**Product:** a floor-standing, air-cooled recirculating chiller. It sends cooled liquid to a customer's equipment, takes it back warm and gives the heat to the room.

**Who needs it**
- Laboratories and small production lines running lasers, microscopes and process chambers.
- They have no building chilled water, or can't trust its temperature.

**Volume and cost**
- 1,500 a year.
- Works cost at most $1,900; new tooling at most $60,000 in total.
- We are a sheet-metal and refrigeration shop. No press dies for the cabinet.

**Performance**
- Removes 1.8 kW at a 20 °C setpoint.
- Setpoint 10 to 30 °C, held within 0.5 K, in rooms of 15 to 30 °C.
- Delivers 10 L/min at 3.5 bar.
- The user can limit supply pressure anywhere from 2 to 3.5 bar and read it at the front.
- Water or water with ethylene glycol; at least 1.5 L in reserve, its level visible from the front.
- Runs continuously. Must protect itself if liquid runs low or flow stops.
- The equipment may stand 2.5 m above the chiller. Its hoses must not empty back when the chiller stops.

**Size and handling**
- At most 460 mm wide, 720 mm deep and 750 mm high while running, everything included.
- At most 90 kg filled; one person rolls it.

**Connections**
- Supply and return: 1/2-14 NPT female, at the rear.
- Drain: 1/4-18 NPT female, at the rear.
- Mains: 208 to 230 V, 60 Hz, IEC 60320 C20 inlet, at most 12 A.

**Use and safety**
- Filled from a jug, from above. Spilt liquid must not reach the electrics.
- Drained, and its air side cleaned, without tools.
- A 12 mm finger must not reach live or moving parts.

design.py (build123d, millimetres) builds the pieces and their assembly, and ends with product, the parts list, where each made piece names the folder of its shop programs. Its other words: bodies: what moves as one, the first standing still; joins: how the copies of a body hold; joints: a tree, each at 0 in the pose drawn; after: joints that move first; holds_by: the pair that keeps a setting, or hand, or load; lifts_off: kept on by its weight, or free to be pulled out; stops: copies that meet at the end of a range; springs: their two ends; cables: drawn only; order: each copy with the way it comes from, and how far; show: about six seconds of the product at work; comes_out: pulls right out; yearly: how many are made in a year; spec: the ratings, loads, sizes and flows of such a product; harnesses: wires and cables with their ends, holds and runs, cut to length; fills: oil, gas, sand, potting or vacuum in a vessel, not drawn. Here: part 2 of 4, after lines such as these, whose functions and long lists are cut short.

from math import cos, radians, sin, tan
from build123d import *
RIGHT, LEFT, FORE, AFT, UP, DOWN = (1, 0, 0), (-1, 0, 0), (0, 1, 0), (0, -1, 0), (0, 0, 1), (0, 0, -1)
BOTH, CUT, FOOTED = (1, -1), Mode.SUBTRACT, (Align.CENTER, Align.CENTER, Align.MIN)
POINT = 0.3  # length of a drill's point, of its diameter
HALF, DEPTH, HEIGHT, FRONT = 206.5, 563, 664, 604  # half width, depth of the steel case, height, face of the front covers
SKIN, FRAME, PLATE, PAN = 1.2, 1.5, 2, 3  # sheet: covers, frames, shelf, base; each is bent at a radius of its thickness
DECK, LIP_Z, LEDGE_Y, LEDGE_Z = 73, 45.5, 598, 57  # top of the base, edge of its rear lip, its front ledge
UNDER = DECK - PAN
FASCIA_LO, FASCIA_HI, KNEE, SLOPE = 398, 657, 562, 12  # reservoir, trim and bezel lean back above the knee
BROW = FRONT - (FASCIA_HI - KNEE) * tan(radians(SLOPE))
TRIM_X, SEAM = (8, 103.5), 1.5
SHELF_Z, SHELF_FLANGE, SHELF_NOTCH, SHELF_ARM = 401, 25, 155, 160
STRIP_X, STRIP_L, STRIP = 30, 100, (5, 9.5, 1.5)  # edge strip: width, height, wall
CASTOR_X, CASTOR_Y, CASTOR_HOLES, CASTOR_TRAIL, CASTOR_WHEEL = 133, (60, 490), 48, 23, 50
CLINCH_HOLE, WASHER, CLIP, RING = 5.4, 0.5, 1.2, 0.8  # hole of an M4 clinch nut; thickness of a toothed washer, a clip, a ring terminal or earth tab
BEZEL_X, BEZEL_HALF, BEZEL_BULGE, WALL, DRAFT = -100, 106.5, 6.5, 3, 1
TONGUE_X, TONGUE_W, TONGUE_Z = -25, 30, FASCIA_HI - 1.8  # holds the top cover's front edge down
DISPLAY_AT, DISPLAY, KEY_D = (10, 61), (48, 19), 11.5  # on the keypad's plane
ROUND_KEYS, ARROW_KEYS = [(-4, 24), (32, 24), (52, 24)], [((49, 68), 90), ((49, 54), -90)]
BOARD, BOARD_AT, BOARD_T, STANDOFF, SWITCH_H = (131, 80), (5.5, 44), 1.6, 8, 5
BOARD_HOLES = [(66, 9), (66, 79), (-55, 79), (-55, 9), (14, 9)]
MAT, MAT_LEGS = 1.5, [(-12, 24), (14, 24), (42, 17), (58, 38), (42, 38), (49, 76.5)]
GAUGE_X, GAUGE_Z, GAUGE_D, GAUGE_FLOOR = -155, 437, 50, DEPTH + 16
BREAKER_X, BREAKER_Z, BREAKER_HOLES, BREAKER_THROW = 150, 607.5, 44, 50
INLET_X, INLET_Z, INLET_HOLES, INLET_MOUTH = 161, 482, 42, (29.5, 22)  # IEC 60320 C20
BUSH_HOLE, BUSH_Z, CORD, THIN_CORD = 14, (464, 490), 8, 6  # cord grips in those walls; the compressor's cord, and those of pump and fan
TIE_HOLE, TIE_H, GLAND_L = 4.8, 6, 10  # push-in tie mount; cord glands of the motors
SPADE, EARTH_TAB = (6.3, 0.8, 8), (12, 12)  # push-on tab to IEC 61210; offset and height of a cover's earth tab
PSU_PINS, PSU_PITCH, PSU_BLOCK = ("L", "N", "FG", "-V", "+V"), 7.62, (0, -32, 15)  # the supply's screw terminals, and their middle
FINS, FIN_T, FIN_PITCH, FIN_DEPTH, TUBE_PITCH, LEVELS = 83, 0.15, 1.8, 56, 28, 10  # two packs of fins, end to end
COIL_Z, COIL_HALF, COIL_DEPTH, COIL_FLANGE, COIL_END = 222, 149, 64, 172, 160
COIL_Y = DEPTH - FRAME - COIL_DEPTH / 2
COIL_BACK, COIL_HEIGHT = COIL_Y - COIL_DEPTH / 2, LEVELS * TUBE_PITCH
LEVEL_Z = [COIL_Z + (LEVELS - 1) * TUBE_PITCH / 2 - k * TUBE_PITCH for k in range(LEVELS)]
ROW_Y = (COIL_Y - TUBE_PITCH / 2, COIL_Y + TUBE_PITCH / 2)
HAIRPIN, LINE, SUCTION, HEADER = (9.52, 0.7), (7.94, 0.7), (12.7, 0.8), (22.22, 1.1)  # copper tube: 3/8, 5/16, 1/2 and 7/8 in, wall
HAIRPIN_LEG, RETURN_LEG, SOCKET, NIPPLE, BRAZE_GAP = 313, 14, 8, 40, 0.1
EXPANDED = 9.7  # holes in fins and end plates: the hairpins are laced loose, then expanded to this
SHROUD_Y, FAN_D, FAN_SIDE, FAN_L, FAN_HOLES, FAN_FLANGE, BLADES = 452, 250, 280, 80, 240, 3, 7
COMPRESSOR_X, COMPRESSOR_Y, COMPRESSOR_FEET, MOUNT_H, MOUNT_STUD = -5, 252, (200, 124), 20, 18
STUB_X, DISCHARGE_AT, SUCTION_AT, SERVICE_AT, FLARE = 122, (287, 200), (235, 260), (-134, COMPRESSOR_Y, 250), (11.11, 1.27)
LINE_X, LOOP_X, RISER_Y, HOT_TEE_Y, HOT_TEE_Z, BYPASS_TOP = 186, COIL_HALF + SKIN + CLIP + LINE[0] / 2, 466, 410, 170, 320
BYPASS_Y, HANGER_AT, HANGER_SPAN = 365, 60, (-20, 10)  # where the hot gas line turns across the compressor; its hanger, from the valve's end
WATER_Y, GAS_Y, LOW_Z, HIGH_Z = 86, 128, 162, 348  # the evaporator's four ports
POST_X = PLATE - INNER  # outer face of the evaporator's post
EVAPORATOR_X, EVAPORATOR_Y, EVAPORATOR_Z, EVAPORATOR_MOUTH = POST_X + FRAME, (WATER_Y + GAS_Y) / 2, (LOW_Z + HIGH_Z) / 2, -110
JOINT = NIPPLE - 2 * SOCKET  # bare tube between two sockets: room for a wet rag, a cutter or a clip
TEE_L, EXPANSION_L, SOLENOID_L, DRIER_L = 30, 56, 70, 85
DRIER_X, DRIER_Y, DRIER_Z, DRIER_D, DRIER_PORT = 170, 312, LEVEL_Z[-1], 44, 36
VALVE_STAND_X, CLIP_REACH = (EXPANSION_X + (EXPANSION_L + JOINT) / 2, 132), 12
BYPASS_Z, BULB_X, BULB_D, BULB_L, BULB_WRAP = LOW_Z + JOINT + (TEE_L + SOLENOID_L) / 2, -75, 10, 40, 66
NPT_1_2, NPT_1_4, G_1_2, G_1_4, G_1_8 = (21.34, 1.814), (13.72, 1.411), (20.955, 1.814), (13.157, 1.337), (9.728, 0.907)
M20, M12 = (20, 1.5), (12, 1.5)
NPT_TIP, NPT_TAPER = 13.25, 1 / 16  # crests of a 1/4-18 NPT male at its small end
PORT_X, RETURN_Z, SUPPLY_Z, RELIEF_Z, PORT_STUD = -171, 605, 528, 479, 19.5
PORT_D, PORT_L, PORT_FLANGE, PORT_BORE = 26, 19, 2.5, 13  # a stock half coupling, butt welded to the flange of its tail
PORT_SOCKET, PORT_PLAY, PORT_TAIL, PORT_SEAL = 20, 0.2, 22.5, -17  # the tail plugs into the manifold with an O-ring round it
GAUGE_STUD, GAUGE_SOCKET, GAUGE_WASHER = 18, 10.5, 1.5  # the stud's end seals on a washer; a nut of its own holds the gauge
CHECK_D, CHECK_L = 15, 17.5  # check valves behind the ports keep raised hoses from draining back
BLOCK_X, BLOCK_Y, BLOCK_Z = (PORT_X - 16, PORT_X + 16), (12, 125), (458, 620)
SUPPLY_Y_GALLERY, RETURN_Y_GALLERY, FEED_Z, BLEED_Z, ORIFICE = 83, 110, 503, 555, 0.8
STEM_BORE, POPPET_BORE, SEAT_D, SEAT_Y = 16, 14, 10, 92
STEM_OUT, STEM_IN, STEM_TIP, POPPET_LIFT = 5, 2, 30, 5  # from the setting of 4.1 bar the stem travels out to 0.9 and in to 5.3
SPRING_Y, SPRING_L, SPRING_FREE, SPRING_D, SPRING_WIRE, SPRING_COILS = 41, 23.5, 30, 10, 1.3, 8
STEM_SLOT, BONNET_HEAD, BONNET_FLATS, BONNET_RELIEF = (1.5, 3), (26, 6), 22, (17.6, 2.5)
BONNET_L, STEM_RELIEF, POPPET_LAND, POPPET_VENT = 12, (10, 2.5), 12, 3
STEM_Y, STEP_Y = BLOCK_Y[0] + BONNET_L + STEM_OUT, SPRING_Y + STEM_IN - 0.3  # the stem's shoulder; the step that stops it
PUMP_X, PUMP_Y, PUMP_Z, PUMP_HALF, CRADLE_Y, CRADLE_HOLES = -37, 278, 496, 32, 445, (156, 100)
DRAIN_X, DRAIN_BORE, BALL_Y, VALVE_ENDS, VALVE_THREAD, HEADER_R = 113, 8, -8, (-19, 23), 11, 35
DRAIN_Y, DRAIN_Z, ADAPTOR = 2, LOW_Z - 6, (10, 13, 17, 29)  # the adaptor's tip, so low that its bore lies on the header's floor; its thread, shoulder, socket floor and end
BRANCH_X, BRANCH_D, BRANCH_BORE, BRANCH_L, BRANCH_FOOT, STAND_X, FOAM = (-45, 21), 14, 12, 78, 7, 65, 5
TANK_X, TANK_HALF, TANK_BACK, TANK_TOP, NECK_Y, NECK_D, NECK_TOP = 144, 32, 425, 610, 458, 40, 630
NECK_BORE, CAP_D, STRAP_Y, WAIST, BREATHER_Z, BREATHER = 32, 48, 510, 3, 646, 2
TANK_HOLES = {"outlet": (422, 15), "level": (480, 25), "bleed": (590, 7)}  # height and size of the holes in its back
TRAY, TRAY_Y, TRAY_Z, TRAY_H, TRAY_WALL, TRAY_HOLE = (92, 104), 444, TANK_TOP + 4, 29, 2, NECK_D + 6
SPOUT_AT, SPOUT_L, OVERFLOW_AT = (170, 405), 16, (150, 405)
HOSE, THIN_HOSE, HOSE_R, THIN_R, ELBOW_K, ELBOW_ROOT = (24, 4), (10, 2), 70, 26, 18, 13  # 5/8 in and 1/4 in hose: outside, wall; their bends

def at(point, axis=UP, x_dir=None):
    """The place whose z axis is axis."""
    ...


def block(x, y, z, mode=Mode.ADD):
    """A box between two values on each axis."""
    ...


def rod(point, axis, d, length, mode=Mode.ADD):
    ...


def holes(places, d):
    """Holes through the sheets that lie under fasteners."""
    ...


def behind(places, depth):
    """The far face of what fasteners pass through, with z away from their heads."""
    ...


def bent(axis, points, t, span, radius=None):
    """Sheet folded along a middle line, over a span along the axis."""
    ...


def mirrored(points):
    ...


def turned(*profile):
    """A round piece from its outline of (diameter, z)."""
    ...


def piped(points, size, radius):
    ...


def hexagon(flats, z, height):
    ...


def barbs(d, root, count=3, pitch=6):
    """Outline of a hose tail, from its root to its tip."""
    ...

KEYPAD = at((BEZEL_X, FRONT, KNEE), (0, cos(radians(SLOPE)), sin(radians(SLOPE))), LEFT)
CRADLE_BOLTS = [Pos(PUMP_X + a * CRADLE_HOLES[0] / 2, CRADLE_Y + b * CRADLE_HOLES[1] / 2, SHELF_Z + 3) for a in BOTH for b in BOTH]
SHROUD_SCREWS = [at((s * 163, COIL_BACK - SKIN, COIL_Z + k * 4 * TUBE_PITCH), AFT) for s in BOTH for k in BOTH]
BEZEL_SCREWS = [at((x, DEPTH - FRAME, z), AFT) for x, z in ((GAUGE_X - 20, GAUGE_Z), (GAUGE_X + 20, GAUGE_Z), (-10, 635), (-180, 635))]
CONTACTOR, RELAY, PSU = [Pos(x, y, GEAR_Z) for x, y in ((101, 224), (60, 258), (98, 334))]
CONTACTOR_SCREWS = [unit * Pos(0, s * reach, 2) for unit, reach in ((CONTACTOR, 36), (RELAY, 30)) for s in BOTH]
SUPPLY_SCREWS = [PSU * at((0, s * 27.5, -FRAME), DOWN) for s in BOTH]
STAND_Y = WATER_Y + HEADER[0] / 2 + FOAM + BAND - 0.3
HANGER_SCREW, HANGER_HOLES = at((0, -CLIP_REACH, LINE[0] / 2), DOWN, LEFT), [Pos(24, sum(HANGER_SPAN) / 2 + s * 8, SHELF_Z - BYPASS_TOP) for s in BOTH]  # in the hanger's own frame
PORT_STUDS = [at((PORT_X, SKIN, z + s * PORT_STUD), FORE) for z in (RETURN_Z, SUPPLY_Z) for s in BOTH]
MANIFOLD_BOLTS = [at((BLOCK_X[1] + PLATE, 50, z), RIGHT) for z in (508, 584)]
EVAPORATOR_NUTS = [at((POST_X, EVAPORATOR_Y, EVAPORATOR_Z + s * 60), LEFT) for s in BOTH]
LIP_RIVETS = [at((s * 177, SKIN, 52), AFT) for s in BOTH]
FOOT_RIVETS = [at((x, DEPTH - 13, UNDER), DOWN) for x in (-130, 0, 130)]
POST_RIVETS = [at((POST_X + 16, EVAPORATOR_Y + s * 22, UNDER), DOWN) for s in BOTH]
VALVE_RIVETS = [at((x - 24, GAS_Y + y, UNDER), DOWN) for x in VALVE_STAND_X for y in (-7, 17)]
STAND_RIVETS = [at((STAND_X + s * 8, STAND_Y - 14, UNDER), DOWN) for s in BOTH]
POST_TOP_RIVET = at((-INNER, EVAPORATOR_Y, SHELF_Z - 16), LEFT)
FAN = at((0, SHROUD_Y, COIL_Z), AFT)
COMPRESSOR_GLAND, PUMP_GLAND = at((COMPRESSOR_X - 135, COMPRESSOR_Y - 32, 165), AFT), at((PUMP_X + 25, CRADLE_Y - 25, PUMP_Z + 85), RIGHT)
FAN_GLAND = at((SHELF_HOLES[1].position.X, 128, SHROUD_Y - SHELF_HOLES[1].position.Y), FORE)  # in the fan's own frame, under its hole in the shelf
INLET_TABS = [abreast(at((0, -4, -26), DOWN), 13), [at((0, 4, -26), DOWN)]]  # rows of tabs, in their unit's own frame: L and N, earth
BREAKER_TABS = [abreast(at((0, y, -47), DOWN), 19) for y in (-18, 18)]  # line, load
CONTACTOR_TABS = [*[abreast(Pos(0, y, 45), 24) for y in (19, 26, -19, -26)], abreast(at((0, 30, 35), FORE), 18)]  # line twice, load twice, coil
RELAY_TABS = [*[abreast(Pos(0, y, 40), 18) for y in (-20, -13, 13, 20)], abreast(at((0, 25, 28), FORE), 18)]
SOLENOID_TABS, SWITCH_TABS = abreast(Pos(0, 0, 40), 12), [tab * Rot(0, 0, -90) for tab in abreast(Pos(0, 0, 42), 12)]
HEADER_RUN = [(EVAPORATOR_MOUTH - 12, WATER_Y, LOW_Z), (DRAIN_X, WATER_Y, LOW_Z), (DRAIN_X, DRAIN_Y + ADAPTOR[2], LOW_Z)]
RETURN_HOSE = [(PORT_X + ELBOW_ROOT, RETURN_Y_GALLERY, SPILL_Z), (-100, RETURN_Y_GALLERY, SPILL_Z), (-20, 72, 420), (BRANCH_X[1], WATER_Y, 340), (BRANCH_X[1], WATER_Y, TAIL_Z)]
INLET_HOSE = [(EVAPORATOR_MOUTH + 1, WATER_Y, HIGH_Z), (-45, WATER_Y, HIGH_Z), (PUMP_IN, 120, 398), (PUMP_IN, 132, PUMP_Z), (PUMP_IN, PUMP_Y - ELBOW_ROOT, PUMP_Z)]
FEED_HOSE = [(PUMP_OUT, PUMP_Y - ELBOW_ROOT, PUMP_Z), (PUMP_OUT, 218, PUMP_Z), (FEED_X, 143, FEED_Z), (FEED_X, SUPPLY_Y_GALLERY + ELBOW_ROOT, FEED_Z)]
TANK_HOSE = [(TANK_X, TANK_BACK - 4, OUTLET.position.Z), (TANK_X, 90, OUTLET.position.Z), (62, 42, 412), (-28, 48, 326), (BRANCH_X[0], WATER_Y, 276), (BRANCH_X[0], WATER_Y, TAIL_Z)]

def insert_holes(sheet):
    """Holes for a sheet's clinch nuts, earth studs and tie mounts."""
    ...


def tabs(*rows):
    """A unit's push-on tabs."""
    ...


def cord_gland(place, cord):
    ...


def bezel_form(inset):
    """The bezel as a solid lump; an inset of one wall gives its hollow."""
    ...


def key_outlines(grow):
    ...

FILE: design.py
def make_bezel():
    with BuildPart() as bosses:
        with Locations(*[screw * at((0, 0, -FRAME), DOWN) for screw in BEZEL_SCREWS]):
            Cone(3.7, 4, 30, align=FOOTED)
            Cone(1.75, 1.48, 30, align=FOOTED, mode=CUT)
        add(bezel_form(WALL), mode=Mode.INTERSECT)
    with BuildPart() as bezel:
        add(bezel_form(0))
        add(bezel_form(WALL), mode=CUT)
        add(bosses.part)
        with BuildSketch(Plane((TONGUE_X, DEPTH, TONGUE_Z), RIGHT, AFT)):
            Rectangle(TONGUE_W, 2.4)
        extrude(amount=5, taper=2)
        with BuildSketch(Plane(KEYPAD).offset(-WALL)):  # openings flare so that they draw square to the back
            add(key_outlines(0.4))
            with Locations(DISPLAY_AT):
                RectangleRounded(DISPLAY[0] + 5, DISPLAY[1] + 3, 1)
        extrude(amount=WALL + 1, taper=-SLOPE - 2, mode=CUT)
        with Locations(*[KEYPAD * Pos(u, v) for u, v in BOARD_HOLES]):
            add(turned((0, 1), (6.8, 1), (6.8, 0.04), (4, -1.36), (3.2, -WALL), (0, -WALL)), mode=CUT)
        with Locations(at((GAUGE_X, GAUGE_FLOOR - WALL, GAUGE_Z), FORE)):
            Cone(6.8, 6.9, WALL, align=FOOTED, mode=CUT)
    return bezel.part


def make_overlay():
    with BuildPart() as overlay:
        with BuildSketch():
            with BuildLine():
                Polyline((100, 0), (100, 92), (-100, 92), (-100, 0))
                ThreePointArc((-100, 0), (0, -28), (100, 0))
            make_face()
            add(key_outlines(0.3), mode=CUT)
            with Locations(DISPLAY_AT):
                Rectangle(*DISPLAY, mode=CUT)
        extrude(amount=0.5)
    return overlay.part


def make_lens():
    with BuildPart() as lens:
        with BuildSketch():
            RectangleRounded(DISPLAY[0] + 5, DISPLAY[1] + 3, 1)
        extrude(amount=1.5)
    return lens.part


def make_key_mat():  # lies behind the bezel and stands on the board
    with BuildPart() as mat:
        block((-15, 61), (14, 34), (-MAT, 0))
        block((39, 61), (14, 79), (-MAT, 0))
        fillet(mat.edges().filter_by(Axis.Z), 2)
        extrude(key_outlines(0), amount=WALL + 1.8, dir=UP)
        with Locations(*ROUND_KEYS, *[place for place, _ in ARROW_KEYS]):
            rod((0, 0, 0), DOWN, 4, STANDOFF - SWITCH_H - 0.5)  # ends just clear of the switch
        with Locations(*MAT_LEGS):
            rod((0, 0, 0), DOWN, 3.5, STANDOFF + 0.5)
    return mat.part


def make_board():
    with BuildPart() as board:
        with BuildSketch():
            with Locations(BOARD_AT):
                Rectangle(*BOARD)
            with Locations(*BOARD_HOLES):
                Circle(1.6, mode=CUT)
        extrude(amount=BOARD_T)
    return board.part


# ---------------------------------------------------------------- condenser

def make_fin_pack():  # stacked along z; each fin's collars reach the next fin
    with BuildPart() as fin:
        with BuildSketch():
            Rectangle(FIN_DEPTH, COIL_HEIGHT)
        extrude(amount=FIN_T)
    with BuildPart() as pack:
        with Locations(*[(0, 0, k * FIN_PITCH) for k in range(FINS)]):
            add(fin.part)
        with GridLocations(TUBE_PITCH, TUBE_PITCH, 2, LEVELS):
            Cylinder(EXPANDED / 2 + FIN_T, (FINS - 1) * FIN_PITCH + FIN_T, align=FOOTED)
            Cylinder(EXPANDED / 2, FINS * FIN_PITCH, align=FOOTED, mode=CUT)
    return pack.part


def make_u_tube(size, leg):  # the open ends lie on z = 0
    x = TUBE_PITCH / 2
    with BuildPart() as tube:
        with BuildLine(Plane.XZ) as path:
            Line((-x, 0), (-x, leg))
            ThreePointArc((-x, leg), (0, leg + x), (x, leg))
            Line((x, leg), (x, 0))
        with BuildSketch():
            with Locations((-x, 0)):
                Circle(size[0] / 2)
                Circle(size[0] / 2 - size[1], mode=CUT)
        sweep(path=path.line)
    return tube.part


def make_hairpin():  # as expanded from end plate to end plate
    (d, wall), start = HAIRPIN, SOCKET + 1
    bore = (EXPANDED ** 2 - 4 * wall * (d - wall)) ** 0.5
    with BuildPart() as hairpin:
        add(make_u_tube(HAIRPIN, HAIRPIN_LEG))
        for s in BOTH:
            for size, mode in ((EXPANDED, Mode.ADD), (bore, CUT)):
                rod((s * TUBE_PITCH / 2, 0, start), UP, size, 2 * (COIL_END - start), mode)
    return hairpin.part


def make_end_plate():
    web, reach = COIL_HALF + SKIN / 2, (COIL_DEPTH - SKIN) / 2
    with BuildPart() as plate:
        add(bent(UP, [(COIL_FLANGE, COIL_Y - reach), (web, COIL_Y - reach), (web, COIL_Y + reach), (COIL_FLANGE, COIL_Y + reach)], SKIN, (COIL_Z - 144, COIL_Z + 144)))
        holes([at((web, y, z), RIGHT) for y in ROW_Y for z in LEVEL_Z], EXPANDED)
        insert_holes("End plate-1")
    return plate.part


def make_shroud():  # its top and bottom reach over the fins, so that the fan draws through the front alone
    face, wall, reach, end = SHROUD_Y + SKIN / 2, COIL_HALF + SKIN / 2, COIL_HEIGHT / 2 + SKIN, DEPTH - FRAME - 2
    with BuildPart() as shroud:
        add(bent(UP, mirrored([(wall, face), (wall, COIL_BACK - SKIN / 2), (COIL_FLANGE, COIL_BACK - SKIN / 2)]), SKIN, (COIL_Z - reach + 3, COIL_Z + reach - 3)))
        add(bent(RIGHT, [(end, COIL_Z - reach), (face, COIL_Z - reach), (face, COIL_Z + reach), (end, COIL_Z + reach)], SKIN, (3 - wall, wall - 3)))
        holes([FAN], FAN_D + 6)
        holes(SHROUD_SCREWS, 5)
        insert_holes("Shroud-1")
    return shroud.part


# ---------------------------------------------------------------- refrigerant and coolant circuits

def make_post():  # carries the evaporator and props the shelf
    x, foot = POST_X + FRAME / 2, DECK + FRAME / 2
    with BuildPart() as post:
        add(bent(FORE, [(x, SHELF_Z - 6), (x, foot), (POST_X + 24, foot)], FRAME, (EVAPORATOR_Y - 36, EVAPORATOR_Y + 36)))
        holes(POST_RIVETS + [POST_TOP_RIVET], 4.1)
        holes(EVAPORATOR_NUTS, 7)
    return post.part


def make_stand():  # steadies the header's drain end
    y, foot = STAND_Y + FRAME / 2, DECK + FRAME / 2
    with BuildPart() as stand:
        add(bent(RIGHT, [(y, LOW_Z - 18), (y, foot), (STAND_Y - 24, foot)], FRAME, (STAND_X - 17, STAND_X + 17)))
        insert_holes("Header stand-1")
        holes(STAND_RIVETS, 4.1)
    return stand.part


def make_valve_stand():  # carries the row of valves by a clip
    x, foot, top = VALVE_STAND_X[0], DECK + FRAME / 2, LOW_Z - LINE[0] / 2 - CLIP - FRAME / 2
    with BuildPart() as stand:
        add(bent(FORE, [(x - 34, foot), (x - 10, foot), (x - 10, top), (x + 10, top)], FRAME, (GAS_Y - 15, GAS_Y + 25)))
        insert_holes("Valve stand-1")
        holes(VALVE_RIVETS[:2], 4.1)
    return stand.part


def make_hanger():  # steadies the hot gas line from the shelf, so that it does not ring with the compressor; the pipe lies along x
    low, top = LINE[0] / 2 + CLIP + FRAME / 2, SHELF_Z - PLATE - BYPASS_TOP - FRAME / 2
    with BuildPart() as hanger:
        add(bent(FORE, [(-10, low), (10, low), (10, top), (34, top)], FRAME, HANGER_SPAN))
        holes([HANGER_SCREW], CLINCH_HOLE)
        holes(HANGER_HOLES, 4.1)
    return hanger.part


def make_nipple():
    return make_ring(LINE[0] - 2 * LINE[1], LINE[0], NIPPLE)


def make_header():
    with BuildPart() as header:
        add(piped(HEADER_RUN, HEADER, HEADER_R))
        for x in BRANCH_X:
            rod((x, WATER_Y, LOW_Z), UP, BRANCH_D + BRAZE_GAP, HEADER[0], CUT)
    return header.part


def make_branch():  # brazed into the header; takes 5/8 in hose
    shoulder = HEADER[0] / 2 - BRANCH_FOOT
    return turned((BRANCH_BORE, 0), (BRANCH_D, 0), (BRANCH_D, shoulder), (19, shoulder), (19, BRANCH_L - 24), *barbs(16, BRANCH_L - 24), (BRANCH_BORE, BRANCH_L))


def make_drain_adaptor():  # 1/4-18 NPT male, and above its axis a socket for 7/8 in tube, so that the header runs empty
    d, socket, (threaded, shoulder, floor, end) = NPT_1_4[0], HEADER[0] + BRAZE_GAP, ADAPTOR
    with BuildPart() as adaptor:
        add(turned((0, 0), (NPT_TIP - 2, 0), (NPT_TIP + NPT_TAPER, 1), (d, (d - NPT_TIP) / NPT_TAPER), (d, threaded), (d - 2, threaded), (d - 2, shoulder), (0, shoulder)))
        add(Pos(0, DRAIN_Z - LOW_Z, 0) * turned((0, shoulder), (26, shoulder), (27, shoulder + 0.5), (27, end), (socket, end), (socket, floor), (0, floor)))
        rod((0, 0, 0), UP, DRAIN_BORE, floor + 1, CUT)
    return adaptor.part


def gland(d, bore, z):
    """Outline of the groove for an O-ring of 2 mm cord, whose middle is at z."""
    return [(d, z - 1.35), (bore - 3.2, z - 1.35), (bore - 3.2, z + 1.35), (d, z + 1.35)]


def make_port_tail():  # its flange stands on the port bracket, at z = 0
    d = PORT_SOCKET - PORT_PLAY
    return turned((PORT_BORE, -PORT_TAIL), (d - 1, -PORT_TAIL), (d, 1 - PORT_TAIL), *gland(d, PORT_SOCKET, PORT_SEAL), (d, 0), (PORT_D, 0), (PORT_D, PORT_FLANGE), (PORT_BORE, PORT_FLANGE))


def make_port_bracket():  # takes the spanner's torque from the ports to the rear frame's studs, and carries the manifold
    face, side = SKIN + FRAME + PLATE / 2, BLOCK_X[1] + PLATE / 2
    with BuildPart() as bracket:
        add(bent(UP, [(BLOCK_X[0] + 1, face), (side, face), (side, 60)], PLATE, (SUPPLY_Z - PORT_STUD - 10, RETURN_Z + PORT_STUD + 8)))
        holes([at((PORT_X, face, z), AFT) for z in (RETURN_Z, SUPPLY_Z)], PORT_SOCKET)
        holes(behind(PORT_STUDS, 0), 4.6)
        holes(MANIFOLD_BOLTS, 6)
    return bracket.part


# Drillings of the manifold: mouth, way in, and (diameter, depth, thread) from the mouth inward.
# The supply gallery rises past the probe to the bleed, which lets the air out to the reservoir and keeps water moving over the probe when the supply port is shut
TAIL_END = SKIN + FRAME + PORT_TAIL - BLOCK_Y[0]
CHECK_FLOOR = TAIL_END + CHECK_L + 0.6
PORT_STEPS = [(PORT_SOCKET + 2, 0.5, None), (PORT_SOCKET, TAIL_END + 0.8, None), (CHECK_D, CHECK_FLOOR, None)]
DRILLINGS = [((PORT_X, BLOCK_Y[0], RETURN_Z), FORE, [*PORT_STEPS, (PORT_BORE, RETURN_Y_GALLERY - BLOCK_Y[0] + 7, None)]),
             ((PORT_X, BLOCK_Y[0], SUPPLY_Z), FORE, [*PORT_STEPS, (PORT_BORE, SUPPLY_Y_GALLERY - BLOCK_Y[0] + 7, None)]),
             ((PORT_X, BLOCK_Y[0], RELIEF_Z), FORE, [(18.5, BONNET_L + 4.5, M20), (STEM_BORE, STEP_Y - BLOCK_Y[0], None), (POPPET_BORE, SEAT_Y - BLOCK_Y[0] - POINT * (POPPET_BORE - SEAT_D), None), (SEAT_D, RETURN_Y_GALLERY - BLOCK_Y[0] - 1, None)]),
             ((PORT_X, RETURN_Y_GALLERY, BLOCK_Z[0]), UP, [(19.1, 18, G_1_2), (12, RETURN_Z - BLOCK_Z[0], None)]),
             ((PORT_X, SUPPLY_Y_GALLERY, BLOCK_Z[0]), UP, [(11.8, BLEED_Z - BLOCK_Z[0] + 8, G_1_4)]),
             ((BLOCK_X[1], SUPPLY_Y_GALLERY, FEED_Z), LEFT, [(19.1, 19, G_1_2)]),
             ((BLOCK_X[1], SUPPLY_Y_GALLERY, SUPPLY_Z), LEFT, [(8.8, 14, G_1_8)]),
             ((BLOCK_X[1], SUPPLY_Y_GALLERY, BLEED_Z), LEFT, [(11.8, 14, G_1_4)]),
             *[((BLOCK_X[1], bolt.position.Y, bolt.position.Z), LEFT, [(5.5, BLOCK_X[1] - BLOCK_X[0] + 0.5, None)]) for bolt in MANIFOLD_BOLTS]]
THREAD_DEPTH, REAMED = {G_1_2: 15, M20: BONNET_L + 2, G_1_4: 11, G_1_8: 9.5}, (PORT_SOCKET, CHECK_D, STEM_BORE, POPPET_BORE)


def make_manifold():  # return and supply galleries with the relief valve between them; acetal, which does not sweat
    with BuildPart() as manifold:
        block(BLOCK_X, BLOCK_Y, BLOCK_Z)
        for mouth, way, steps in DRILLINGS:
            for d, depth, thread in steps:
                add(at(mouth, way) * turned((0, 0), (d, 0), (d, depth), (0, depth + POINT * d)), mode=CUT)
                if thread:
                    rod(mouth, way, thread[0], THREAD_DEPTH[thread], CUT)
    return manifold.part


STEM_SEAL, STEM_THREAD = SPRING_Y - STEM_Y - 4, BONNET_HEAD[1] + BONNET_L + STEM_OUT


def make_relief_stem():  # its shoulder lies on z = 0; M12 x 1.5
    d, face, (neck, width) = STEM_BORE - 0.15, SPRING_Y - STEM_Y, STEM_RELIEF
    end = face + SPRING_L - POPPET_LIFT - 5
    with BuildPart() as stem:
        add(turned((0, -STEM_TIP), (8.5, -STEM_TIP), (9.5, 0.5 - STEM_TIP), (9.5, -STEM_THREAD), (M12[0], 1.25 - STEM_THREAD), (M12[0], -width), (neck, -width), (neck, 0), (d, 0),
                   *gland(d, STEM_BORE, STEM_SEAL), (d, face - 0.5), (d - 1, face), (7, face), (7, end - 0.5), (6, end), (0, end)))
        block((-6, 6), (-STEM_SLOT[0] / 2, STEM_SLOT[0] / 2), (-STEM_TIP, STEM_SLOT[1] - STEM_TIP), CUT)
    return stem.part


def make_relief_bonnet():  # the stem's nut and outer stop; M20 x 1.5; its head seats on z = 0
    d, (head, height), (root, width) = M20[0], BONNET_HEAD, BONNET_RELIEF
    with BuildPart() as bonnet:
        add(turned((M12[0], -height), (head - 1, -height), (head, 0.5 - height), (head, 0), (root, 0), (root, width), (d, width), (d, BONNET_L - 1), (d - 2, BONNET_L), (M12[0], BONNET_L)))
        for s in BOTH:
            block((s * BONNET_FLATS / 2, s * head), (-head, head), (-height, 0), CUT)
    return bonnet.part


def make_poppet():  # supply pressure acts on the ring between its close-fitting land and its seat; the hole vents the spring's room
    d, seat = POPPET_BORE - 0.06, SEAT_Y - SPRING_Y - SPRING_L
    return turned((POPPET_VENT, -5), (7, -5), (7, 0), (d, 0), (d, POPPET_LAND - 0.5), (d - 1, POPPET_LAND), (SEAT_D + 1, POPPET_LAND), (SEAT_D + 1, seat - 0.5), (SEAT_D - 2, seat + 1), (POPPET_VENT, seat + 1))


def make_spring():
    return make_ring(SPRING_D - 2 * SPRING_WIRE, SPRING_D, SPRING_L)

def tank_form(inset):
    """The reservoir as a solid lump; an inset of one wall gives its hollow."""
    with BuildPart() as window:
        with BuildSketch(Plane.YZ.offset(TRIM_X[1] + SEAM + inset)):
            with BuildLine():
                Polyline((DEPTH, FASCIA_LO), (FRONT, FASCIA_LO), (FRONT, KNEE), (BROW, FASCIA_HI), (DEPTH, FASCIA_HI), close=True)
            make_face()
            if inset:
                offset(amount=-inset)
        extrude(amount=HALF - TRIM_X[1] - SEAM - 2 * inset)
        fillet(window.edges(), 6 - inset)
    with BuildPart() as form:  # the part inside the cabinet, with a waist for its strap
        for start, end, sunk in ((TANK_BACK, STRAP_Y - 4, 0), (STRAP_Y - 24, STRAP_Y + 24, WAIST), (STRAP_Y + 4, DEPTH + 25, 0)):
            with BuildPart() as lump:
                block((TANK_X - TANK_HALF + inset + sunk, TANK_X + TANK_HALF - inset - sunk), (start + inset, end - inset), (SHELF_Z + inset + sunk, TANK_TOP - inset - sunk))
                fillet(lump.edges(), 8 - inset)
        add(window.part)
        if inset:  # the melt rounds the inside of the step
            with BuildSketch(Plane((TANK_X, DEPTH + inset - 1.8, (SHELF_Z + TANK_TOP) / 2), LEFT, FORE)):
                RectangleRounded(2 * (TANK_HALF - inset), TANK_TOP - SHELF_Z - 2 * inset, 8 - inset)
            extrude(amount=2, taper=-45)
        d, end = NECK_D - 2 * inset, NECK_TOP - TANK_TOP - 1.25 * inset  # the melt gathers in the neck's end
        add(Pos(TANK_X, NECK_Y, TANK_TOP) * turned((0, -inset), (d + 4 + inset, -inset), (d, 2 - inset / 2), (d, end), (0, end)))
    return form.part


def make_reservoir():
    with BuildPart() as tank:
        add(tank_form(0))
        add(tank_form(WALL), mode=CUT)
        rod((TANK_X, NECK_Y, NECK_TOP), DOWN, NECK_BORE, 5, CUT)
        rod((TANK_X, DEPTH, BREATHER_Z), FORE, BREATHER, 5, CUT)  # lets the air out of the sight window
        for z, d in TANK_HOLES.values():
            rod((TANK_X, TANK_BACK, z), FORE, d, 5, CUT)
    return tank.part


def tray_form(inset):
    """The filler tray as a solid lump; an inset of one wall gives its hollow."""
    with BuildPart() as form:
        with BuildSketch(Plane.XY.offset(TRAY_Z + TRAY_H)):
            with Locations((TANK_X, TRAY_Y)):
                RectangleRounded(TRAY[0] - 2 * inset, TRAY[1] - 2 * inset, 10 - inset)
        extrude(amount=inset - TRAY_H, taper=2)
        fillet(form.edges().group_by(Axis.Z)[0], 3.5 - inset)
        if inset:
            add(Pos(TANK_X, NECK_Y, TRAY_Z) * turned((0, 0), (TRAY_HOLE, 0), (TRAY_HOLE + 0.1, inset), (0, inset)))
            add(Pos(*SPOUT_AT, TRAY_Z) * turned((0, -SPOUT_L), (4, -SPOUT_L), (4.4, inset), (0, inset)))
        else:
            add(Pos(*SPOUT_AT, TRAY_Z) * turned((0, -SPOUT_L), (6.4, -SPOUT_L), (7, 0), (0, 0)))
            with Locations(*[(TANK_X + s * 21, NECK_Y + y, TANK_TOP) for s in BOTH for y in (-22, 28)]):  # feet
                Cone(1.2, 1.5, TRAY_Z - TANK_TOP, align=FOOTED)
    return form.part


def make_tray():  # catches what misses or overflows the neck, and drains it under the base
    with BuildPart() as tray:
        add(tray_form(0))
        add(tray_form(TRAY_WALL), mode=CUT)
    return tray.part


def make_cap():  # a vented plug that lies in the neck
    return turned((2, 2), (CAP_D - 0.1, 2), (CAP_D, 0), (NECK_BORE - 0.4, 0), (NECK_BORE - 0.8, -12), (NECK_BORE - 4, -12), (NECK_BORE - 4.4, 0), (2.1, 0))


# ---------------------------------------------------------------- bought units

def make_castor_plate():
    with BuildPart() as plate:
        with BuildSketch():
            RectangleRounded(60, 60, 5)
            with GridLocations(CASTOR_HOLES, CASTOR_HOLES, 2, 2):
                Circle(3.1, mode=CUT)
        extrude(amount=-2)
        add(turned((0, -2), (29, -2), (37, -5.6), (8, -5.6), (8, -12.2), (11.6, -12.2), (7, -14), (0, -14)))  # ball race and king pin
    return plate.part


AXLE = (-CASTOR_TRAIL, 0, CASTOR_WHEEL / 2 - UNDER)


def make_castor_fork():
    with BuildPart() as fork:
        add(bent(RIGHT, mirrored([(13.5, -11), (13.5, -60)]), 2, (-40, 30)))
        with BuildSketch(Plane.XZ):
            with Locations((AXLE[0], AXLE[2])):
                Circle(8)
            with Locations((0, -14)):
                Rectangle(40, 8)
            make_hull()
        extrude(amount=20, both=True, mode=Mode.INTERSECT)
        add(turned((0, -10), (40, -10), (37, -5.7), (0, -5.7)))
        rod((0, 0, 0), DOWN, 8.2, 15, CUT)
        with Locations(at(AXLE, FORE)):
            Cylinder(3, 36)
            hexagon(10, 14.5, 3.5)
            hexagon(10, -18, 3.5)
    return fork.part


def make_castor_wheel():
    with BuildPart() as wheel:
        with Locations(at(AXLE, FORE)):
            Cylinder(CASTOR_WHEEL / 2, 20)
            fillet(wheel.edges().filter_by(GeomType.CIRCLE), 3.5)
            Cylinder(7.5, 24.6)
            Cylinder(3.1, 25, mode=CUT)
    return wheel.part


def make_compressor():  # hermetic piston type
    foot = DECK + MOUNT_H
    with BuildPart() as compressor:
        with BuildSketch(Plane((COMPRESSOR_X, COMPRESSOR_Y, foot + 3))):
            SlotOverall(230, 164)
        extrude(amount=205)
        fillet(compressor.edges().group_by(Axis.Z)[-1], 60)
        fillet(compressor.edges().group_by(Axis.Z)[0], 35)
        with BuildSketch(Plane((COMPRESSOR_X, COMPRESSOR_Y, 222))):  # welded seam
            SlotOverall(234, 168)
        extrude(amount=10)
        with BuildSketch(Plane((COMPRESSOR_X, COMPRESSOR_Y, foot))):
            RectangleRounded(COMPRESSOR_FEET[0] + 28, COMPRESSOR_FEET[1] + 28, 14)
            with GridLocations(*COMPRESSOR_FEET, 2, 2):
                Circle(3.5, mode=CUT)
        extrude(amount=3)
        block((COMPRESSOR_X - 150, COMPRESSOR_X - 100), (COMPRESSOR_Y - 32, COMPRESSOR_Y + 32), (140, 215))  # start relay, capacitor and overload
        cord_gland(COMPRESSOR_GLAND, CORD)
        rod((STUB_X, COMPRESSOR_Y, 160), LEFT, 11, 30)  # charging port
        rod(SERVICE_AT, RIGHT, FLARE[0], 30)  # low-side access port
        for place, (d, wall) in ((DISCHARGE_AT, LINE), (SUCTION_AT, SUCTION)):
            rod((STUB_X, *place), LEFT, d + 2.4, 45)
            rod((STUB_X, *place), LEFT, d + BRAZE_GAP, SOCKET, CUT)
            rod((STUB_X, *place), LEFT, d - 2 * wall, 40, CUT)
    return compressor.part


def make_mount():
    return turned((0, -MOUNT_STUD), (6, -MOUNT_STUD), (6, 0), (25, 0), (25, MOUNT_H), (6, MOUNT_H), (6, MOUNT_H + MOUNT_STUD), (0, MOUNT_H + MOUNT_STUD))


PLATES, JACKET = (76, 220, 48), 6  # width, height and depth of the evaporator's stack; its foam
EVAPORATOR_SOCKETS = [(WATER_Y, LOW_Z, HEADER, 12), (GAS_Y, LOW_Z, LINE, SOCKET), (GAS_Y, HIGH_Z, SUCTION, SOCKET)]


def evaporator_form(grow):
    with BuildPart() as form:
        with BuildSketch(Plane((EVAPORATOR_X + JACKET - grow, EVAPORATOR_Y, EVAPORATOR_Z), FORE, RIGHT)):
            RectangleRounded(PLATES[0] + 2 * grow, PLATES[1] + 2 * grow, 14 + grow)
        extrude(amount=PLATES[2] + 2 * grow)
    return form.part


def make_jacket():  # taped on after brazing
    with BuildPart() as jacket:
        add(evaporator_form(JACKET))
        add(evaporator_form(0), mode=CUT)
        for y, z, d in [(WATER_Y, HIGH_Z, 24), *[(y, z, size[0] + 3) for y, z, size, _ in EVAPORATOR_SOCKETS]]:
            rod((EVAPORATOR_MOUTH, y, z), LEFT, d, 30, CUT)
        with Locations(*EVAPORATOR_NUTS):
            rod((0, 0, 0), DOWN, 14, 10, CUT)
    return jacket.part


def make_evaporator():  # brazed plates
    middle, face = EVAPORATOR_X + JACKET + PLATES[2] / 2, EVAPORATOR_X + JACKET + PLATES[2]
    with BuildPart() as evaporator:
        add(evaporator_form(0))
        with Locations(*EVAPORATOR_NUTS):
            rod((0, 0, -FRAME), UP, 6, 10)
            rod((0, 0, -FRAME), DOWN, 14, JACKET)
        for y, z, (d, wall), depth in EVAPORATOR_SOCKETS:
            rod((face, y, z), RIGHT, d + 3, EVAPORATOR_MOUTH - face)
            rod((EVAPORATOR_MOUTH, y, z), LEFT, d + BRAZE_GAP, depth, CUT)
            rod((EVAPORATOR_MOUTH, y, z), LEFT, d - 2 * wall, EVAPORATOR_MOUTH - middle, CUT)
        with Locations(at((EVAPORATOR_MOUTH, WATER_Y, HIGH_Z), RIGHT)):
            add(turned((0, face - EVAPORATOR_MOUTH), (24, face - EVAPORATOR_MOUTH), (24, 0), *barbs(16, 0), (0, 24)))
        rod((middle, WATER_Y, HIGH_Z), RIGHT, 13, 80, CUT)
        for y in (WATER_Y, GAS_Y):
            rod((middle, y, LOW_Z - 12), UP, 24, HIGH_Z - LOW_Z + 24, CUT)
    return evaporator.part


def sockets(length):
    """Two ends for brazing and the passage between them, along x."""
    rod((-length / 2, 0, 0), RIGHT, LINE[0] + 2.4, length)
    rod((-length / 2, 0, 0), RIGHT, LINE[0] - 2 * LINE[1], length, CUT)
    for s in BOTH:
        rod((s * length / 2, 0, 0), (-s, 0, 0), LINE[0] + BRAZE_GAP, SOCKET, CUT)


def make_tee():
    with BuildPart() as tee:
        rod((0, 0, 0), UP, LINE[0] + 2, TEE_L / 2)
        sockets(TEE_L)
        rod((0, 0, 0), UP, LINE[0] - 2, TEE_L, CUT)
        rod((0, 0, TEE_L / 2), DOWN, LINE[0] + BRAZE_GAP, SOCKET, CUT)
    return tee.part


def make_expansion_valve():
    with BuildPart() as valve:
        add(turned((0, -26), (14, -26), (14, -12), (20, -12), (20, 30), (44, 34), (44, 38), (14, 43), (6, 48), (0, 48)))
        sockets(EXPANSION_L)
    return valve.part


def make_bulb():
    end = BULB_L / 2
    return turned((0, -end), (6, -end), (BULB_D, 3 - end), (BULB_D, end - 3), (6, end), (0, end))


def bulb_outline():
    """Round the bulb and the suction line under it."""
    return make_hull([*(Pos(0, -(BULB_D + SUCTION[0]) / 2) * Circle(SUCTION[0] / 2)).edges(), *Circle(BULB_D / 2).edges()])


def make_bulb_lagging(outline):  # wraps bulb and pipe together, so that the bulb feels the gas and not the fan's air
    with BuildPart() as foam:
        extrude(offset(outline, FOAM + 1, mode=Mode.PRIVATE), amount=BULB_WRAP / 2, both=True)
        extrude(offset(outline, 0.5, mode=Mode.PRIVATE), amount=BULB_L / 2 + 1, both=True, mode=CUT)
        rod((0, -(BULB_D + SUCTION[0]) / 2, -BULB_WRAP / 2), UP, SUCTION[0], BULB_WRAP, CUT)
        rod((0, 0, 0), UP, 2, BULB_WRAP, CUT)
    return foam.part


def make_tee_lagging():  # round the cold pipe from the expansion valve to the evaporator
    length = TEE_L + 2 * JOINT - 4
    with BuildPart() as foam:
        add(at((-length / 2, 0, 0), RIGHT) * make_ring(LINE[0], LINE[0] + 2 * FOAM + 2, length))
        rod((0, 0, 0), UP, LINE[0] + 2, TEE_L, CUT)
    return foam.part


def make_solenoid_valve():
    with BuildPart() as valve:
        Box(26, 20, 20)
        rod((0, 0, 10), UP, 30, 30)
        tabs(SOLENOID_TABS)
        sockets(SOLENOID_L)
    return valve.part


def make_drier():  # with a 1/4 in flare port
    with BuildPart() as drier:
        with Locations(at((0, 0, 0), RIGHT)):
            add(turned((0, -32), (14, -32), (DRIER_D, -22), (DRIER_D, 22), (14, 32), (0, 32)))
        rod((0, 0, 0), UP, FLARE[0], DRIER_PORT)
        sockets(DRIER_L)
    return drier.part


def make_pressure_switch():
    with BuildPart() as switch:
        add(turned((FLARE[0], 0), (16, 0), (16, 14), (26, 16), (26, 42), (0, 42), (0, 9), (FLARE[0], 9)))
        tabs(SWITCH_TABS)
    return switch.part


def make_lagging(run, size, radius, clear=()):
    with BuildPart() as foam:
        add(piped(run, (size[0] + 2 * FOAM, FOAM), radius))
        for x in clear:
            rod((x, WATER_Y, LOW_Z), UP, 20, 30, CUT)
    return foam.part


def make_fan_frame():  # wall ring, struts and stator; its flange lies on z = 0
    with BuildPart() as frame:
        with BuildSketch():
            RectangleRounded(FAN_SIDE, FAN_SIDE, 10)
            with GridLocations(FAN_HOLES, FAN_HOLES, 2, 2):
                Circle(2.5, mode=CUT)
        extrude(amount=FAN_FLANGE)
        rod((0, 0, 0), UP, FAN_D + 12, FAN_L)
        block((55, 100), (80, FAN_GLAND.position.Y), (12, 52))  # capacitor and terminals
        cord_gland(FAN_GLAND, THIN_CORD)
        rod((0, 0, 0), UP, FAN_D + 6, FAN_L, CUT)
        with PolarLocations(0, 4, start_angle=45):
            block((0, FAN_D / 2 + 4), (-4, 4), (FAN_L - 6, FAN_L))
        add(turned((12.1, 10), (80, 10), (80, 62), (92, 62), (92, FAN_L), (0, FAN_L), (0, 60), (12.1, 60)))
    return frame.part


def make_fan_rotor():  # balanced with its blades
    with BuildPart() as rotor:
        with PolarLocations(0, BLADES):
            with Locations(Pos(FAN_D / 3, 0, 34) * Rot(40, 0, 0)):
                Box(FAN_D / 3 + 6, 62, 1.2)
        rod((0, 0, 0), UP, FAN_D, FAN_L, Mode.INTERSECT)
        rod((0, 0, 4), UP, 92, 56)
        add(turned((12, 8), (82, 8), (82, 60), (12, 60)), mode=CUT)
    return rotor.part


def make_pump_head():  # rotary vane, with a port on each side; its axis is z
    with BuildPart() as head:
        add(turned((0, -40), (38, -40), (38, -33), (54, -33), (60, -30), (60, 35), (48, 40), (48, 48), (66, 48), (66, 57), (0, 57)))
        rod((-PUMP_HALF, 0, 0), RIGHT, 32, 2 * PUMP_HALF)
        with Locations((PUMP_HALF - 15, 27, -36)):  # the strainer's chamber under the inlet; its cap unscrews towards the rear grille; the screen is not drawn
            Cylinder(14, 62, align=FOOTED)
            hexagon(22, -12, 12)
        rod((-PUMP_HALF, 0, 0), RIGHT, 14, 2 * PUMP_HALF, CUT)
        for s in BOTH:
            rod((s * PUMP_HALF, 0, 0), (-s, 0, 0), G_1_2[0], 13, CUT)
    return head.part


def make_pump_motor():
    with BuildPart() as motor:
        with Locations(at((PUMP_X, PUMP_Y + 57, PUMP_Z), FORE)):
            add(turned((0, 0), (66, 0), (66, 10), (120, 14), (140, 26), (140, 200), (120, 212), (0, 212)))
        block((PUMP_X - 25, PUMP_X + 25), (CRADLE_Y - 50, CRADLE_Y + 50), (PUMP_Z + 60, PUMP_Z + 100))  # capacitor and terminals
        cord_gland(PUMP_GLAND, THIN_CORD)
        block((PUMP_X - 88, PUMP_X + 88), (CRADLE_Y - 65, CRADLE_Y + 65), (SHELF_Z, SHELF_Z + 3))
        for y in (CRADLE_Y - 65, CRADLE_Y + 62):
            block((PUMP_X - 50, PUMP_X + 50), (y, y + 3), (SHELF_Z, PUMP_Z))
        holes(CRADLE_BOLTS, 7)
    return motor.part


def make_elbow():  # G1/2; its hexagon screws down on an O-ring of its own while the tail swivels; for 5/8 in hose
    with BuildPart() as elbow:
        rod((0, 0, -12), UP, G_1_2[0], 12 + ELBOW_K - 11)
        hexagon(24, 0, 5)
        block((-11, 11), (-11, 11), (ELBOW_K - 11, ELBOW_K + 11))
        with Locations(at((0, 0, ELBOW_K), RIGHT)):
            add(turned((0, 11), *barbs(16, 11), (0, 35)))
        rod((0, 0, -12), UP, 14, 12 + ELBOW_K + 7, CUT)
        rod((0, 0, ELBOW_K), RIGHT, 13, 35, CUT)
    return elbow.part


def make_port():  # half coupling, 1/2-14 NPT female to ASME B1.20.1; its taper thread is drawn plain
    return turned((NPT_1_2[0], 0), (PORT_D, 0), (PORT_D, PORT_L - 0.8), (PORT_D - 1.6, PORT_L), (NPT_1_2[0], PORT_L))


def make_tank_tail(d, hole, bore, pitch):  # spin-welded by its flange
    return turned((bore, -WALL), (hole, -WALL), (hole, 0), (d + 10, 0), (d + 10, 3), *barbs(d, 3, pitch=pitch), (bore, 3 + 4 * pitch))


def make_level_boss():  # G1/2, spin-welded by its flange
    hole = TANK_HOLES["level"][1]
    return turned((G_1_2[0], -WALL), (hole, -WALL), (hole, 0), (34, 0), (34, 10), (G_1_2[0], 10))


def make_level_switch():
    with BuildPart() as switch:
        hexagon(27, 0, 8)
        add(turned((0, -75), (17, -75), (17, -30), (9, -28), (9, -13), (G_1_2[0], -13), (G_1_2[0], 8), (8, 8), (8, 14), (0, 14)))
    return switch.part


def make_gauge_barb(female, bore=4):  # G1/4, for 6 mm hose; a male one seals on an O-ring of its own under its hexagon
    height = 16 if female else 6
    with BuildPart() as barb:
        hexagon(17, 0, height)
        add(turned((0, height), *barbs(6, height, pitch=4.5), (0, height + 18)))
        rod((0, 0, 0 if female else -8), UP, G_1_4[0], GAUGE_SOCKET if female else 8, CUT if female else Mode.ADD)
        rod((0, 0, -8), UP, bore, 2, CUT)
        rod((0, 0, -6), UP, 4, 48, CUT)
    return barb.part


def make_gauge_case():  # its back lies on z = 0
    return turned((3, -GAUGE_STUD), (G_1_4[0], -GAUGE_STUD), (G_1_4[0], 0), (GAUGE_D, 0), (GAUGE_D, 22), (GAUGE_D - 7, 22), (GAUGE_D - 7, 21.4), (GAUGE_D - 5, 21.4), (GAUGE_D - 5, 20),
                  (GAUGE_D - 7, 20), (GAUGE_D - 7, 18), (GAUGE_D - 5, 18), (GAUGE_D - 5, 17), (1.6, 17), (1.6, 11), (0, 11), (0, 0), (3, 0))


def make_gauge_dial():
    with BuildPart() as dial:
        add(turned((1.6, 17), (GAUGE_D - 5, 17), (GAUGE_D - 5, 18), (1.6, 18)))
        with PolarLocations(18.5, 11, start_angle=-45, angular_range=297):
            block((-2, 2), (-0.3, 0.3), (17.7, 18), CUT)
    return dial.part


def make_gauge_pointer():
    with BuildPart() as pointer:
        add(turned((0, 11), (1.5, 11), (1.5, 18.2), (5, 18.2), (5, 19.7), (0, 19.7)))
        with BuildSketch(Plane.XY.offset(18.8)):
            Polygon((-5, 1), (-5, -1), (18, -0.2), (18, 0.2), align=None, rotation=225)
        extrude(amount=0.5)
    return pointer.part


def make_probe():  # G1/8; seals on an O-ring of its own under its hexagon
    with BuildPart() as probe:
        hexagon(14, 0, 7)
        add(turned((0, -18), (4, -18), (4, -8), (G_1_8[0], -8), (G_1_8[0], 7), (6, 16), (0, 16)))
    return probe.part


def make_drain_valve():  # the ball's middle is the origin, the outlet points to +z; 1/4-18 NPT female at both ends
    back, front = VALVE_ENDS
    with BuildPart() as valve:
        hexagon(20, back + 1, front - back - 2)
        rod((0, 0, back), UP, 19, front - back)
        rod((0, 0, 0), RIGHT, 11, 13)
        rod((0, 0, back), UP, DRAIN_BORE, front - back, CUT)
        for z, way in zip(VALVE_ENDS, (UP, DOWN)):
            rod((0, 0, z), way, NPT_1_4[0], VALVE_THREAD, CUT)
        Sphere(6.1, mode=CUT)
        rod((0, 0, 0), RIGHT, 5.1, 14, CUT)
    return valve.part


def make_drain_handle():  # shut
    with BuildPart() as handle:
        Sphere(6)
        rod((0, 0, 0), RIGHT, 5, 14)
        rod((0, -7, 0), FORE, DRAIN_BORE, 14, CUT)
        with BuildSketch(Plane.YZ.offset(13.2)):
            Circle(6)
            with Locations((-8, 0)):
                SlotOverall(26, 5)
        extrude(amount=16)
    return handle.part


def make_breaker():  # its face lies on z = 0, behind the panel
    with BuildPart() as breaker:
        block((-19, 19), (-26, 26), (-47, 0))
        tabs(*BREAKER_TABS)
        rod((0, 0, 0), UP, 16.5, 7)
        block((-3.4, 3.4), (-7.5, 7.5), (-4, 7), CUT)
        rod((-4, 0, 0), RIGHT, 3, 8)
        for s in BOTH:
            rod((0, s * BREAKER_HOLES / 2, 0), DOWN, 3, 8, CUT)
    return breaker.part


def make_toggle():  # pivots on the origin
    with BuildPart() as toggle:
        rod((-3.2, 0, 0), RIGHT, 7, 6.4)
        block((-3.2, 3.2), (-2.2, 2.2), (0, 18))
        rod((-4, 0, 20), RIGHT, 6, 8)
        rod((-4, 0, 0), RIGHT, 3.1, 8, CUT)
    return toggle.part


def make_inlet():  # its flange lies on z = 0, behind the panel
    with BuildPart() as inlet:
        with BuildSketch():
            RectangleRounded(52, 30, 6)
            with GridLocations(INLET_HOLES, 0, 2, 1):
                Circle(1.7, mode=CUT)
        extrude(amount=-5)
        block((-17, 17), (-13.5, 13.5), (-26, 0))
        tabs(*INLET_TABS)
        with BuildSketch():
            RectangleRounded(*INLET_MOUTH, 3.5)
        extrude(amount=-20, mode=CUT)
    return inlet.part


INLET_BLADES = [(-6.5, -4), (6.5, -4), (0, 4)]


def make_inlet_blade():
    with BuildPart() as blade:
        block((-2.5, 2.5), (-1, 1), (-20, -5))
    return blade.part


def make_contactor():
    with BuildPart() as contactor:
        with Locations(CONTACTOR):
            block((-23, 23), (-42, 42), (0, 2))
            block((-23, 23), (-30, 30), (0, 45))
            block((-23, 23), (-15, 15), (0, 60))
            tabs(*CONTACTOR_TABS)
        holes(CONTACTOR_SCREWS[:2], 4.8)
    return contactor.part


def make_relay():  # runs pump and fan, with or without the compressor
    with BuildPart() as relay:
        with Locations(RELAY):
            block((-17, 17), (-34, 34), (0, 2))
            block((-17, 17), (-25, 25), (0, 40))
            tabs(*RELAY_TABS)
        holes(CONTACTOR_SCREWS[2:], 4.8)
    return relay.part


def make_power_supply():
    with BuildPart() as supply:
        with Locations(PSU):
            block((-25.5, 25.5), (-39, 39), (0, PSU_BLOCK[2]))
            block((-25.5, 25.5), (-25, 39), (0, 28))
            with Locations(PSU_BLOCK), GridLocations(PSU_PITCH, 0, len(PSU_PINS) + 1, 1):  # barriers
                Box(0.8, 14, 8, align=FOOTED)
        with Locations(*SUPPLY_SCREWS):
            rod((0, 0, 0), DOWN, 3, 6, CUT)
    return supply.part


def make_earth_tab():
    (width, t, _), (reach, height) = SPADE, EARTH_TAB
    with BuildPart() as tab:
        add(bent(FORE, [(0, t / 2), (reach, t / 2), (reach, height)], t, (-width / 2, width / 2)))
        rod((0, 0, 0), UP, 8, t)
        holes([Location()], 4.3)
    return tab.part


def make_tie_mount():  # stands on z = 0; the wires lie along x, and the tie passes under them
    with BuildPart() as mount:
        block((-5, 5), (-5, 5), (0, TIE_H))
        block((-2.75, 2.75), (-5, 5), (TIE_H - 4, TIE_H - 1.5), CUT)
        add(turned((0, 0), (TIE_HOLE - 0.4, 0), (TIE_HOLE - 0.4, -PLATE), (TIE_HOLE + 1, -PLATE), (2.5, -PLATE - 4.5), (0, -PLATE - 4.5)))
    return mount.part


def make_bush(bore):  # as closed on its cord; the sheet lies under z = 0
    return turned((bore, -6), (BUSH_HOLE - 1, -6), (BUSH_HOLE + 1, -FRAME), (BUSH_HOLE - 0.3, -FRAME), (BUSH_HOLE - 0.3, 0), (BUSH_HOLE + 3, 0), (BUSH_HOLE + 3, 3), (bore, 3))


def make_band(outline, t, width):
    """A clamp or tie round an outline."""
    with BuildPart() as band:
        with BuildSketch():
            add(outline)
            offset(amount=t)
            add(outline, mode=CUT)
        extrude(amount=width)
    return band.part


def make_p_clip(d, t, width, reach):  # its screw is the origin
    with BuildPart() as clip:
        rod((-width / 2, reach, d / 2), RIGHT, d + 2 * t, width)
        block((-width / 2, width / 2), (-6, reach - 2), (-t, 0))
        rod((-width / 2, reach, d / 2), RIGHT, d, width, CUT)
        holes([Location()], 4.8)
    return clip.part


def make_edge_strip():  # covers the shelf's cut edge where the leads turn under it; that edge lies along x
    width, height, wall = STRIP
    with BuildPart() as strip:
        block((0, STRIP_L), (-width / 2, width / 2), (-wall, height - wall))
        fillet(strip.edges().filter_by(Axis.X).group_by(Axis.Z)[0], PLATE)
        block((0, STRIP_L), (-PLATE / 2, PLATE / 2), (0, height), CUT)
    return strip.part


def make_grommet(hole, bore, t):  # the sheet lies from z = 0 to t
    return turned((bore, -1.5), (hole + 4, -1.5), (hole + 4, 0), (hole, 0), (hole, t), (hole + 4, t), (hole + 4, t + 1.5), (bore, t + 1.5))


def make_ball_stud():  # the front grille snaps onto these
    with BuildPart() as stud:
        hexagon(8, 0, 2)
        add(turned((0, -6), (4, -6), (4, 0), (4.5, 0), (4.5, 6.2), (5.8, 7.4), (5.8, 8.6), (3, 11.5), (0, 11.5)))
    return stud.part


def make_pan_screw(d, length, head, height):
    with BuildPart() as screw:
        Cylinder(head / 2, height, align=FOOTED)
        fillet(screw.edges().group_by(Axis.Z)[-1], 0.6 * height)
        rod((0, 0, 0), DOWN, d, length)
        with Locations((0, 0, height), Pos(0, 0, height) * Rot(0, 0, 90)):
            Box(0.55 * head, 0.12 * head, 1.3 * height, mode=CUT)
    return screw.part


def make_bolt(d, length, flats, height):
    with BuildPart() as bolt:
        hexagon(flats, 0, height)
        rod((0, 0, 0), DOWN, d, length)
    return bolt.part


def make_nut(d, flats, height, collar=0):  # a lock nut's collar holds its nylon ring
    with BuildPart() as nut:
        hexagon(flats, 0, height)
        rod((0, 0, 0), UP, 0.9 * flats, height + collar)
        rod((0, 0, 0), UP, d, height + collar, CUT)
    return nut.part


def make_ring(bore, d, length):
    return turned((bore, 0), (d, 0), (d, length), (bore, length))


def make_rivet(grip):  # as set
    return turned((0, 0.5), (2.4, 0.5), (2.4, 1.7), (5.4, 1.4), (8.4, 0.6), (8.4, 0), (4, 0), (4, -grip), (5.8, -grip - 0.1), (5.8, -grip - 2), (4.2, -grip - 4), (0, -grip - 4))


def make_o_ring(bore, cord):
    with BuildPart() as ring:
        Torus((bore + cord) / 2, cord / 2)
    return ring.part


BASE_RIVETS = FOOT_RIVETS + POST_RIVETS + VALVE_RIVETS + STAND_RIVETS + LIP_RIVETS
HOSES = {"Return hose": RETURN_HOSE, "Pump inlet hose": INLET_HOSE, "Feed hose": FEED_HOSE, "Reservoir hose": TANK_HOSE}
